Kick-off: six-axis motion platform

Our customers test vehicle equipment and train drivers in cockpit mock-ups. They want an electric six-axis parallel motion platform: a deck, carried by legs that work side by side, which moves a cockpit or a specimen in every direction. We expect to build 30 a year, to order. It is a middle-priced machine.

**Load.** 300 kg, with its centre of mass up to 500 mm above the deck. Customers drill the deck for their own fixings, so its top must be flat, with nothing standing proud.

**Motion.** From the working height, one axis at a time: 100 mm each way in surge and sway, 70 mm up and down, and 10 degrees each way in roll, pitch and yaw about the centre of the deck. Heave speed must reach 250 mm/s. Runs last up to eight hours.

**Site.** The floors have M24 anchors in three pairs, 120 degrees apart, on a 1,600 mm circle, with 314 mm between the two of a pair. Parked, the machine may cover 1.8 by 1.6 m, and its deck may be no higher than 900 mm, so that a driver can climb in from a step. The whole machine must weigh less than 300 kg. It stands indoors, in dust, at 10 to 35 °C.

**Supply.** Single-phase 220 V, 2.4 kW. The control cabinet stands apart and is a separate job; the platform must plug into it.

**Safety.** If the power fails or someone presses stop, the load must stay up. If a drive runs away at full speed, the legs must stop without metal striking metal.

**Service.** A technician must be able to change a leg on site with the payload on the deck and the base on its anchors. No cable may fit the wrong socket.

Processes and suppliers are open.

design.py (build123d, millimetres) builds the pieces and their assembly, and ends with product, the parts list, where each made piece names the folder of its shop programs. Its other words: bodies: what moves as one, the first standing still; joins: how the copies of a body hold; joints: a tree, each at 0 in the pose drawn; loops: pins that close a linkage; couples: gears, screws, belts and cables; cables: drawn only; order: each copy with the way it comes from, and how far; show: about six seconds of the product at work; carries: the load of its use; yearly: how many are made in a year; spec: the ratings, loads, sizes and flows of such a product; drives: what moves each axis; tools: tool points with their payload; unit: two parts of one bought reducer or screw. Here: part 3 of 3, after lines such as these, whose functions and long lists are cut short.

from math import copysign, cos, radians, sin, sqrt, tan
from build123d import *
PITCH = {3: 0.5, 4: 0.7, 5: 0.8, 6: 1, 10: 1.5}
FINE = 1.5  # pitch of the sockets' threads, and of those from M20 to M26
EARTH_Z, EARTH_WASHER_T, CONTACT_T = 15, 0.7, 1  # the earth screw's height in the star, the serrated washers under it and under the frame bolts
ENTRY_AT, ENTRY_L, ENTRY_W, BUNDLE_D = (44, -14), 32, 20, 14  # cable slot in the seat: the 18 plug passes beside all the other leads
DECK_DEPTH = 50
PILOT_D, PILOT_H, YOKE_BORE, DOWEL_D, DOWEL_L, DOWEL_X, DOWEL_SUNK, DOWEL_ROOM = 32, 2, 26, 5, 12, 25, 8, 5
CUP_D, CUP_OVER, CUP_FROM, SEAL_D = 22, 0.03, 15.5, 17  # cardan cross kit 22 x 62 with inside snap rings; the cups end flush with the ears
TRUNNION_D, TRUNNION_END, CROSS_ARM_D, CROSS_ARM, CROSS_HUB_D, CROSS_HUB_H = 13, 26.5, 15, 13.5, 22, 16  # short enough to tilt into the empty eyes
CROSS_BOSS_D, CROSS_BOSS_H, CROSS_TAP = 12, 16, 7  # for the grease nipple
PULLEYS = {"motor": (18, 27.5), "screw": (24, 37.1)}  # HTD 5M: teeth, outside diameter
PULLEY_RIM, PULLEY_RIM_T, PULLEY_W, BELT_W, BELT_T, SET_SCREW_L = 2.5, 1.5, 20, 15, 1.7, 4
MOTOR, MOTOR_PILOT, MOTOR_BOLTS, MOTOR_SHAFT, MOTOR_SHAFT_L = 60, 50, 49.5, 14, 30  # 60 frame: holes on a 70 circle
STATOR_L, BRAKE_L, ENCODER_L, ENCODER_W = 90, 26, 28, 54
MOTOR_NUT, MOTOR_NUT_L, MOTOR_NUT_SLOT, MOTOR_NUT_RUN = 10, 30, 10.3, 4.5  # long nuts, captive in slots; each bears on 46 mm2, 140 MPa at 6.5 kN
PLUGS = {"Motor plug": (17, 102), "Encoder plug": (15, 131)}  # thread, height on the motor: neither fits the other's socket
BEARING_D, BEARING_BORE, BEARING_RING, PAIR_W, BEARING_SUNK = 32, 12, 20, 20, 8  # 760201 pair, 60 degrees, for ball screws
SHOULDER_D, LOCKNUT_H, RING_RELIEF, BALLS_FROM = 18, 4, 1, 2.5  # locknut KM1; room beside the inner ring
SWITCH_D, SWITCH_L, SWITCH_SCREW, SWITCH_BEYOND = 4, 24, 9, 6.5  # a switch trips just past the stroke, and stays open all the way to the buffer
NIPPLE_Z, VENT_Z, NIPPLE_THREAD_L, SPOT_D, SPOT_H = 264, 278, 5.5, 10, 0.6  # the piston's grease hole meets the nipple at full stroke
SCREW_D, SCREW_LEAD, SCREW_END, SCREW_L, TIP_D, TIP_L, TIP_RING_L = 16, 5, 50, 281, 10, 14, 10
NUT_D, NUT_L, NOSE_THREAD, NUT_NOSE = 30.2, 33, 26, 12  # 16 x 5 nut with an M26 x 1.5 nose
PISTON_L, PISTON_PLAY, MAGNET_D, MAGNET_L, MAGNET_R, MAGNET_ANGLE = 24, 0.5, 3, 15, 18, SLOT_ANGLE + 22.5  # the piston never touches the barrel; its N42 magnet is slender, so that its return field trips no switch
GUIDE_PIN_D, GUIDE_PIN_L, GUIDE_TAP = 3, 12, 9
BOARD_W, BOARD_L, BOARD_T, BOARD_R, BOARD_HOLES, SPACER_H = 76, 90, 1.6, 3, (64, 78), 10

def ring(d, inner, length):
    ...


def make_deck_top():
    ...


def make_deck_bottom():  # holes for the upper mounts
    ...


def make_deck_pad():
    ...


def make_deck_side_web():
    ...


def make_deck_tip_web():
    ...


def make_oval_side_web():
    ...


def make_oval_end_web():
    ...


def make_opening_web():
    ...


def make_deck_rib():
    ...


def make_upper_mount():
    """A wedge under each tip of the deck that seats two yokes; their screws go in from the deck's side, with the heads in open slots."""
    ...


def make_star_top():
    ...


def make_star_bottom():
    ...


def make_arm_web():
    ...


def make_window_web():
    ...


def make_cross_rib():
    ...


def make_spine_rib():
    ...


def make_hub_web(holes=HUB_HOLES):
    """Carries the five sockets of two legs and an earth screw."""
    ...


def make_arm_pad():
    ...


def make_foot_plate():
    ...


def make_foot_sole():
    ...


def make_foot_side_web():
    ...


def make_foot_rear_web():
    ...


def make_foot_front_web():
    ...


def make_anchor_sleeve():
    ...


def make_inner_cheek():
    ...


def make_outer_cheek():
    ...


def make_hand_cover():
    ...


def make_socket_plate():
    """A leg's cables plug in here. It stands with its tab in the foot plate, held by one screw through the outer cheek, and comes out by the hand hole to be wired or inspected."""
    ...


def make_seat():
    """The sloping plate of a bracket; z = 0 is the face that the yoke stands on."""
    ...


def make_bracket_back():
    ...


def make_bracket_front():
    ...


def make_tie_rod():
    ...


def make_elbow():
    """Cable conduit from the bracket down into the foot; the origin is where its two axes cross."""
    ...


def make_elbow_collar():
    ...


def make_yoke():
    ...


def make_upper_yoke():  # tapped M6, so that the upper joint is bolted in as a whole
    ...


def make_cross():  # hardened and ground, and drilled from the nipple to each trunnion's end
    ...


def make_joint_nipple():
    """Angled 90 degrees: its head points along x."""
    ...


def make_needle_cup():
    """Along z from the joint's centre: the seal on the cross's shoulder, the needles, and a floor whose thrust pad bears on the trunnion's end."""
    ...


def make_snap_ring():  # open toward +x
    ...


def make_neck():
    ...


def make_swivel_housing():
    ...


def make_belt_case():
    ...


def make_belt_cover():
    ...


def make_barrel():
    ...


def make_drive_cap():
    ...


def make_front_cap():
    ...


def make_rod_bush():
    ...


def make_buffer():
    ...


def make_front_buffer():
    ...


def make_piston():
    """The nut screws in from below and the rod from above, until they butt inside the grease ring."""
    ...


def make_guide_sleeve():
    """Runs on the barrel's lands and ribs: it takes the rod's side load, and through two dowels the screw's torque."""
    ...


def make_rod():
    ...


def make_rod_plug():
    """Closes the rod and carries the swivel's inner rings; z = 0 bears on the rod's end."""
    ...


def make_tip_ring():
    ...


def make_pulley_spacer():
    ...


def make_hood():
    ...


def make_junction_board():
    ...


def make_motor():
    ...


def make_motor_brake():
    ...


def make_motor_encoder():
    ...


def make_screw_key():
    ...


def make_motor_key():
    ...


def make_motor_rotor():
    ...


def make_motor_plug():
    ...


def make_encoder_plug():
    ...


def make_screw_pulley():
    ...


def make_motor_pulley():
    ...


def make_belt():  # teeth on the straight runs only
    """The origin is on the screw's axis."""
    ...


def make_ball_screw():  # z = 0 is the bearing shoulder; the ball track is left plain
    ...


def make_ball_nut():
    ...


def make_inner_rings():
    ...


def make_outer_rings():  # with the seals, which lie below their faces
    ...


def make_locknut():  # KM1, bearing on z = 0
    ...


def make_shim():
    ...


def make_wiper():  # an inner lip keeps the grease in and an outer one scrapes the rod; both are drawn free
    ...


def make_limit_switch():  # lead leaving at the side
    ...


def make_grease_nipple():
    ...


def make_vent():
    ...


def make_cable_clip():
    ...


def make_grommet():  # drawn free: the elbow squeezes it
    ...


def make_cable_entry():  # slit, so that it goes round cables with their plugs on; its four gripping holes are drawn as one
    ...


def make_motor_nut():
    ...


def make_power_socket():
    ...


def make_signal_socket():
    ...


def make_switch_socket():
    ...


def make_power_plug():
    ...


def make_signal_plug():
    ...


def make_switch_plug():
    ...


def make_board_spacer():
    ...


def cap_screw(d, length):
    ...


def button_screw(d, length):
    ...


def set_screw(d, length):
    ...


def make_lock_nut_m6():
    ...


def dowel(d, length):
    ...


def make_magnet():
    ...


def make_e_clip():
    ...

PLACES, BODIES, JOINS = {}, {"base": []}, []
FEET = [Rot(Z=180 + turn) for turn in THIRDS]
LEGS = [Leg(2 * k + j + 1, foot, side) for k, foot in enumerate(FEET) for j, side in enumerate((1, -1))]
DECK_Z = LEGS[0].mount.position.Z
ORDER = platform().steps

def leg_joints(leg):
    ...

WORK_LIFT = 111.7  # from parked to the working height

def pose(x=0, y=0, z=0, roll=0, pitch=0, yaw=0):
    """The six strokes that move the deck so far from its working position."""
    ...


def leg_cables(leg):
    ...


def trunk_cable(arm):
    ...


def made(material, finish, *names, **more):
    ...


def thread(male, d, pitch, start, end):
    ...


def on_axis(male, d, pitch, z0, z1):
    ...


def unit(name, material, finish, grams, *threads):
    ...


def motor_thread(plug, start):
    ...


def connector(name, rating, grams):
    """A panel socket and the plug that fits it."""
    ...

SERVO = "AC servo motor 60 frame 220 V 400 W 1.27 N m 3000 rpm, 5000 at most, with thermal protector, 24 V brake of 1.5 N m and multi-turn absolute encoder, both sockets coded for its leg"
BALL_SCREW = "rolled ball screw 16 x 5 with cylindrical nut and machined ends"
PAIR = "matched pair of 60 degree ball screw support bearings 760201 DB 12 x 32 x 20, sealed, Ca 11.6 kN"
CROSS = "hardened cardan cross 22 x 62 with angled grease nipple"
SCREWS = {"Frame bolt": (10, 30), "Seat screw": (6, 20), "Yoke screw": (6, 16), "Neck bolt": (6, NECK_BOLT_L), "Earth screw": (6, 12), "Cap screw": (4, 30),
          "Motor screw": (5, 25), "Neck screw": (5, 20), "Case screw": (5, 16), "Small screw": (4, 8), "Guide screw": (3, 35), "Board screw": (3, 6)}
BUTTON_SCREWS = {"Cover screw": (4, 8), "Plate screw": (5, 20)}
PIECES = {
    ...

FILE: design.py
    **made("FR4", "green", "Junction board"),
    "Motor": unit(SERVO, "aluminium", "#55575b paint", 950),
    "Motor rotor": unit(SERVO, "steel", "steel", 400),
    "Motor brake": unit(SERVO, "steel", "black paint", 330, motor_thread("Motor plug", STATOR_L)),
    "Motor encoder": unit(SERVO, "aluminium", "#76787c paint", 110, motor_thread("Encoder plug", STATOR_L + BRAKE_L)),
    "Motor plug": unit("angled keyed M17 power plug, 7 poles, 630 V 14 A, coded for its leg", "zinc", "#2a2a2c paint", 60, thread(False, PLUGS["Motor plug"][0], 1, [0, 0, 0], [9, 0, 0])),
    "Encoder plug": unit("angled keyed M15 signal plug, 12 poles, 60 V 5 A, coded for its leg", "zinc", "#2a2a2c paint", 45, thread(False, PLUGS["Encoder plug"][0], 1, [0, 0, 0], [9, 0, 0])),
    "Ball screw": unit(BALL_SCREW, "steel", "steel", 425, on_axis(True, BEARING_BORE, 1, -SCREW_END, 8 - SCREW_END)),
    "Ball nut": unit(BALL_SCREW, "steel", "steel", 140, on_axis(True, NOSE_THREAD, FINE, NUT_L, NUT_L + NUT_NOSE)),
    "Inner rings": unit(PAIR, "steel", "steel", 38),
    "Outer rings": unit(PAIR, "steel", "steel", 44),
    "Shim": unit("laminated shim ring 26 x 32, peels in layers of 0.025, 0.5 thick as fitted", "stainless steel", "stainless steel", 1),
    "Locknut": unit("bearing locknut KM1 M12 x 1", "steel", "steel", 7, on_axis(False, BEARING_BORE, 1, 0, LOCKNUT_H)),
    "Screw pulley": unit("toothed pulley HTD 5M 24 teeth for 15 mm, bore 12 with keyway", "aluminium", "aluminium", 48),
    "Motor pulley": unit("toothed pulley HTD 5M 18 teeth for 15 mm, bore 14 with keyway", "aluminium", "aluminium", 21,
                         thread(False, 4, PITCH[4], [0, MOTOR_SHAFT / 2, PULLEY_W / 2], [0, PULLEYS["motor"][1] / 2 - 2, PULLEY_W / 2])),
    "Belt": unit("toothed belt HTD 240-5M-15", "rubber", "black rubber", 13),
    "Screw key": unit("parallel key DIN 6885 A 4 x 4 x 14", "steel", "steel", 2),
    "Motor key": unit("parallel key DIN 6885 A 5 x 5 x 16", "steel", "steel", 3),
    "Cross": unit(CROSS, "steel", "blackened steel", 115, on_axis(False, 6, PITCH[6], CROSS_BOSS_H - CROSS_TAP, CROSS_BOSS_H)),
    "Joint nipple": unit(CROSS, "brass", "brass", 9, on_axis(True, 6, PITCH[6], -NIPPLE_THREAD_L, 0)),
    "Needle cup": unit("sealed needle cup 22 with thrust pad, of the cross kit", "steel", "#f4f4f4 steel", 32),
    "Snap ring": unit("inside snap ring 20 x 1.2, a spring clip of the cross kit, chosen by thickness for 0.04 of end float", "spring steel", "blackened steel", 1) | {"flexible": True},
    "Wiper": unit("double-lip rod wiper 25 x 31 x 4, ISO 6195 C, polyurethane", "TPU", "#1f5fa8 plastic", 2),
    "Limit switch": unit("magnetic limit switch for 4 mm C-slot, 24 V PNP, normally closed, trips at 2.8 mT", "PA6", "black plastic", 3,
                         thread(False, 2, 0.4, [-SWITCH_D / 2, 0, SWITCH_SCREW], [SWITCH_D / 2, 0, SWITCH_SCREW])),
    "Grease nipple": unit("grease nipple M5", "steel", "zinc steel", 2, on_axis(True, 5, PITCH[5], -NIPPLE_THREAD_L, 0)),
    "Vent": unit("sintered breather M5", "brass", "brass", 2, on_axis(True, 5, PITCH[5], -NIPPLE_THREAD_L, 0)),
    "Cable clip": unit("rubber-lined cable P-clip 10 mm, DIN 3016, for M4", "steel", "black rubber", 5),
    "Grommet": unit("push-in cable grommet 17 / 14", "rubber", "black rubber", 2),
    "Cable entry": unit(f"slit push-in oval cable entry grommet for a {ENTRY_L} x {ENTRY_W} slot, four cables, with strain relief", "rubber", "black rubber", 8),
    "Motor nut": unit("hexagon spacer M5 x 30, 10 across flats, female", "steel", "zinc steel", 17, on_axis(False, 5, PITCH[5], -MOTOR_NUT_L, 0)),
    "Contact washer": unit("serrated safety washer S10, 10.5 x 16 x 1", "steel", "blackened steel", 1),
    "Earth washer": unit("serrated safety washer S6, 6.4 x 10 x 0.7", "steel", "zinc steel", 0.3),
    **connector("Power socket", "motor power and brake, 630 V 14 A, coded for its leg", 55),
    **connector("Signal socket", "encoder, 8 poles, 60 V 2 A, coded for its leg", 35),
    **connector("Switch socket", "limit switches, 8 poles, 30 V 1.5 A, coded for its leg, or on the hub for its foot", 22),
    "Board spacer": unit("hexagon spacer M3 x 10, male and female", "brass", "brass", 2, on_axis(True, 3, PITCH[3], -5, 0), on_axis(False, 3, PITCH[3], SPACER_H - 7, SPACER_H)),
    **{name: {"bought": f"ISO4762 M{d}x{length}", "finish": "blackened steel"} for name, (d, length) in SCREWS.items()},
    **{name: {"bought": f"ISO7380 M{d}x{length}", "finish": "blackened steel"} for name, (d, length) in BUTTON_SCREWS.items()},
    "Pulley set screw": {"bought": f"ISO4026 M4x{SET_SCREW_L}"},
    "Switch screw": {"bought": "ISO4026 M2x4"},
    "Neck nut": {"bought": "ISO7040 M6"},
    "Dowel": {"bought": f"ISO2338 {DOWEL_D}x{DOWEL_L}"},
    "Guide dowel": {"bought": f"ISO2338 {GUIDE_PIN_D}x{GUIDE_PIN_L}"},
    "Magnet": {"bought": f"MAGNET {MAGNET_D}x{MAGNET_L}"},
    "Tip clip": {"bought": "DIN6799 8"},
}


def placed(name, piece):
    return [place * piece for place in PLACES[name]]


if __name__ == "__main__":
    assembly = Compound(children=[
        *placed("Deck top", make_deck_top()),  # Deck top
        *placed("Deck bottom", make_deck_bottom()),  # Deck bottom
        *placed("Deck pad", make_deck_pad()),  # Deck pad
        *placed("Deck side web", make_deck_side_web()),  # Deck side web
        *placed("Deck tip web", make_deck_tip_web()),  # Deck tip web
        *placed("Oval side web", make_oval_side_web()),  # Oval side web
        *placed("Oval end web", make_oval_end_web()),  # Oval end web
        *placed("Opening web", make_opening_web()),  # Opening web
        *placed("Deck rib", make_deck_rib()),  # Deck rib
        *placed("Star top", make_star_top()),  # Star top
        *placed("Star bottom", make_star_bottom()),  # Star bottom
        *placed("Arm web", make_arm_web()),  # Arm web
        *placed("Window web", make_window_web()),  # Window web
        *placed("Hub web", make_hub_web()),  # Hub web
        *placed("Arm pad", make_arm_pad()),  # Arm pad
        *placed("Foot plate", make_foot_plate()),  # Foot plate
        *placed("Foot sole", make_foot_sole()),  # Foot sole
        *placed("Foot side web", make_foot_side_web()),  # Foot side web
        *placed("Foot rear web", make_foot_rear_web()),  # Foot rear web
        *placed("Foot front web", make_foot_front_web()),  # Foot front web
        *placed("Anchor sleeve", make_anchor_sleeve()),  # Anchor sleeve
        *placed("Inner cheek", make_inner_cheek()),  # Inner cheek
        *placed("Outer cheek", make_outer_cheek()),  # Outer cheek
        *placed("Seat", make_seat()),  # Seat
        *placed("Bracket front", make_bracket_front()),  # Bracket front
        *placed("Socket plate", make_socket_plate()),  # Socket plate
        *placed("Hand cover", make_hand_cover()),  # Hand cover
        *placed("Upper mount", make_upper_mount()),  # Upper mount
        *placed("Bracket back", make_bracket_back()),  # Bracket back
        *placed("Cross rib", make_cross_rib()),  # Cross rib
        *placed("Spine rib", make_spine_rib()),  # Spine rib
        *placed("Tie rod", make_tie_rod()),  # Tie rod
        *placed("Elbow", make_elbow()),  # Elbow
        *placed("Elbow collar", make_elbow_collar()),  # Elbow collar
        *placed("Yoke", make_yoke()),  # Yoke
        *placed("Upper yoke", make_upper_yoke()),  # Upper yoke
        *placed("Neck", make_neck()),  # Neck
        *placed("Swivel housing", make_swivel_housing()),  # Swivel housing
        *placed("Pulley spacer", make_pulley_spacer()),  # Pulley spacer
        *placed("Belt case", make_belt_case()),  # Belt case
        *placed("Belt cover", make_belt_cover()),  # Belt cover

        *placed("Drive cap", make_drive_cap()),  # Drive cap
        *placed("Front cap", make_front_cap()),  # Front cap
        *placed("Barrel", make_barrel()),  # Barrel
        *placed("Rod bush", make_rod_bush()),  # Rod bush
        *placed("Piston", make_piston()),  # Piston
        *placed("Rod", make_rod()),  # Rod
        *placed("Rod plug", make_rod_plug()),  # Rod plug
        *placed("Tip ring", make_tip_ring()),  # Tip ring
        *placed("Guide sleeve", make_guide_sleeve()),  # Guide sleeve
        *placed("Buffer", make_buffer()),  # Buffer
        *placed("Front buffer", make_front_buffer()),  # Front buffer
        *placed("Hood", make_hood()),  # Hood
        *placed("Junction board", make_junction_board()),  # Junction board
        *placed("Motor", make_motor()),  # Motor
        *placed("Motor rotor", make_motor_rotor()),  # Motor rotor
        *placed("Motor brake", make_motor_brake()),  # Motor brake
        *placed("Motor encoder", make_motor_encoder()),  # Motor encoder
        *placed("Motor plug", make_motor_plug()),  # Motor plug
        *placed("Encoder plug", make_encoder_plug()),  # Encoder plug
        *placed("Ball screw", make_ball_screw()),  # Ball screw
        *placed("Ball nut", make_ball_nut()),  # Ball nut
        *placed("Inner rings", make_inner_rings()),  # Inner rings
        *placed("Outer rings", make_outer_rings()),  # Outer rings
        *placed("Shim", make_shim()),  # Shim
        *placed("Locknut", make_locknut()),  # Locknut
        *placed("Screw pulley", make_screw_pulley()),  # Screw pulley
        *placed("Motor pulley", make_motor_pulley()),  # Motor pulley
        *placed("Belt", make_belt()),  # Belt
        *placed("Screw key", make_screw_key()),  # Screw key
        *placed("Motor key", make_motor_key()),  # Motor key
        *placed("Cross", make_cross()),  # Cross
        *placed("Joint nipple", make_joint_nipple()),  # Joint nipple
        *placed("Needle cup", make_needle_cup()),  # Needle cup
        *placed("Snap ring", make_snap_ring()),  # Snap ring
        *placed("Wiper", make_wiper()),  # Wiper
        *placed("Limit switch", make_limit_switch()),  # Limit switch
        *placed("Grease nipple", make_grease_nipple()),  # Grease nipple
        *placed("Vent", make_vent()),  # Vent
        *placed("Cable clip", make_cable_clip()),  # Cable clip
        *placed("Grommet", make_grommet()),  # Grommet
        *placed("Cable entry", make_cable_entry()),  # Cable entry
        *placed("Motor nut", make_motor_nut()),  # Motor nut
        *placed("Contact washer", ring(16, 10.5, CONTACT_T)),  # Contact washer
        *placed("Power socket", make_power_socket()),  # Power socket
        *placed("Signal socket", make_signal_socket()),  # Signal socket
        *placed("Switch socket", make_switch_socket()),  # Switch socket
        *placed("Power plug", make_power_plug()),  # Power plug
        *placed("Signal plug", make_signal_plug()),  # Signal plug
        *placed("Switch plug", make_switch_plug()),  # Switch plug
        *placed("Board spacer", make_board_spacer()),  # Board spacer
        *placed("Frame bolt", cap_screw(*SCREWS["Frame bolt"])),  # Frame bolt
        *placed("Seat screw", cap_screw(*SCREWS["Seat screw"])),  # Seat screw
        *placed("Yoke screw", cap_screw(*SCREWS["Yoke screw"])),  # Yoke screw
        *placed("Neck bolt", cap_screw(*SCREWS["Neck bolt"])),  # Neck bolt
        *placed("Earth screw", cap_screw(*SCREWS["Earth screw"])),  # Earth screw
        *placed("Cap screw", cap_screw(*SCREWS["Cap screw"])),  # Cap screw
        *placed("Motor screw", cap_screw(*SCREWS["Motor screw"])),  # Motor screw
        *placed("Neck screw", cap_screw(*SCREWS["Neck screw"])),  # Neck screw
        *placed("Case screw", cap_screw(*SCREWS["Case screw"])),  # Case screw
        *placed("Small screw", cap_screw(*SCREWS["Small screw"])),  # Small screw
        *placed("Guide screw", cap_screw(*SCREWS["Guide screw"])),  # Guide screw
        *placed("Board screw", cap_screw(*SCREWS["Board screw"])),  # Board screw
        *placed("Cover screw", button_screw(*BUTTON_SCREWS["Cover screw"])),  # Cover screw
        *placed("Plate screw", button_screw(*BUTTON_SCREWS["Plate screw"])),  # Plate screw
        *placed("Pulley set screw", set_screw(4, SET_SCREW_L)),  # Pulley set screw
        *placed("Switch screw", set_screw(2, 4)),  # Switch screw
        *placed("Neck nut", make_lock_nut_m6()),  # Neck nut
        *placed("Earth washer", ring(10, 6.4, EARTH_WASHER_T)),  # Earth washer
        *placed("Dowel", dowel(DOWEL_D, DOWEL_L)),  # Dowel
        *placed("Guide dowel", dowel(GUIDE_PIN_D, GUIDE_PIN_L)),  # Guide dowel
        *placed("Magnet", make_magnet()),  # Magnet
        *placed("Tip clip", make_e_clip()),  # Tip clip
    ])

product = {
    "name": "Six-axis parallel motion platform",
    "yearly": 30,
    "pieces": PIECES,
    "bodies": BODIES,
    "joins": JOINS,
    "joints": [joint for leg in LEGS for joint in leg_joints(leg)],
    # All six upper crosses hinge on the deck alike, over the same range; leg 1's is listed as a joint, the others as loops through their two pins
    "loops": [{"between": [leg.upper_cross, "deck"], "at": leg.upper + leg.upper_pivot * (i * (CUP_FROM + TRUNNION_END) / 2), "axis": leg.upper_pivot} for leg in LEGS[1:] for i in (-1, 1)],
    "couples": [couple for leg in LEGS for couple in (
        {"follows": f"screw {leg.number}", "drive": f"leg {leg.number}", "ratio": -360 / SCREW_LEAD, "between": [leg.copies["screw"], leg.copies["nut"]], "unit": True},
        {"follows": f"motor {leg.number}", "drive": f"screw {leg.number}", "between": [leg.copies["motor pulley"], leg.copies["screw pulley"]], "belt": leg.copies["belt"]})],
    # 1.27 N m through the 18 : 24 belt and the 5 mm lead at 85 % gives 1800 N up to 3000 rpm; the top speed is 4000 rpm, and the drive limits the peak to 2.85 N m.
    # With 300 kg centred 500 above the deck, the worst mix of strokes asks 1600 N; the brake holds 2500 N without the help of friction.
    "drives": [{"joint": f"leg {leg.number}", "by": [leg.copies["stator"], leg.copies["rotor"]], "rated": 1800, "peak": 4050, "speed": 250, "brake": True} for leg in LEGS],
    "tools": [{"on": "Deck top-1", "at": [0, 0, DECK_Z + DECK_DEPTH], "payload_kg": 300}],
    "carries": [{"on": ["Deck top-1"], "newtons": 2950}],
    # The cabinet (single-phase 220 V, 2.4 kW, behind a 16 A breaker and a type B residual current device) is left out; its harness plugs into the fifteen sockets on the hub.
    # Each rail runs from its socket on the hub through the fixed harness to a socket of the same size in the bracket, and on through the leg's own cable.
    # The leg's cables are robot cables, made for flexing at 6 diameters. All connectors are coded for their leg, and the switch sockets on the hub for their foot, so that no two can be crossed.
    # Switch and motor connectors are coded by the poles left empty: where one half has no pin, the other's hole is blocked.
    # Motor rail: one servo drive a leg, 220 V, 2.8 A rated, 6.3 A peak -> power sockets -> 7 mm cable (4 x 0.75, 2 x 0.25) -> motor plug. The fourth core earths the motor and its leg, and through the socket's shell the socket plate.
    # Brake rail: 24 V, 0.3 A a leg, from each drive's brake relay, on the two thin cores of the same cable.
    # Encoder rail: 5 V, 0.15 A a leg, from each drive -> signal sockets -> 5 mm screened cable -> encoder plug.
    # Switch rail: 24 V, 0.1 A a foot -> switch socket -> 5 mm cable -> junction board (0.2 A fuse) -> 2.5 mm leads -> switch socket in each bracket -> four limit switches, which answer to the drives' latching limit inputs and open a safety relay in the cabinet that cuts the torque and the brakes' current past the drives' own control.
    # The stop button on the cabinet opens a two-channel safety relay: it cuts the torque of all six drives and lets the brakes close.
    # The cabinet's earth lead ends at an earth screw on the hub; the deck carries nothing live. The six floor anchors and the guard fence belong to the site.
    "cables": [one for leg in LEGS for one in leg_cables(leg)] + [trunk_cable(arm) for arm in FEET],
    "order": ORDER,
    "show": [{"move": pose(), "seconds": 1}, {"move": pose(z=70), "seconds": 0.7}, {"move": pose(roll=12), "seconds": 0.9}, {"move": pose(pitch=12), "seconds": 0.9},
             {"move": pose(yaw=12), "seconds": 0.9}, {"move": pose(x=100), "seconds": 0.9}, {"move": pose(y=100), "seconds": 0.9}, {"move": pose(z=-WORK_LIFT), "seconds": 1}],
    "spec": {"grams": 240000, "volts": 220, "watts": 2400, "size": [1600, None, None]},
}
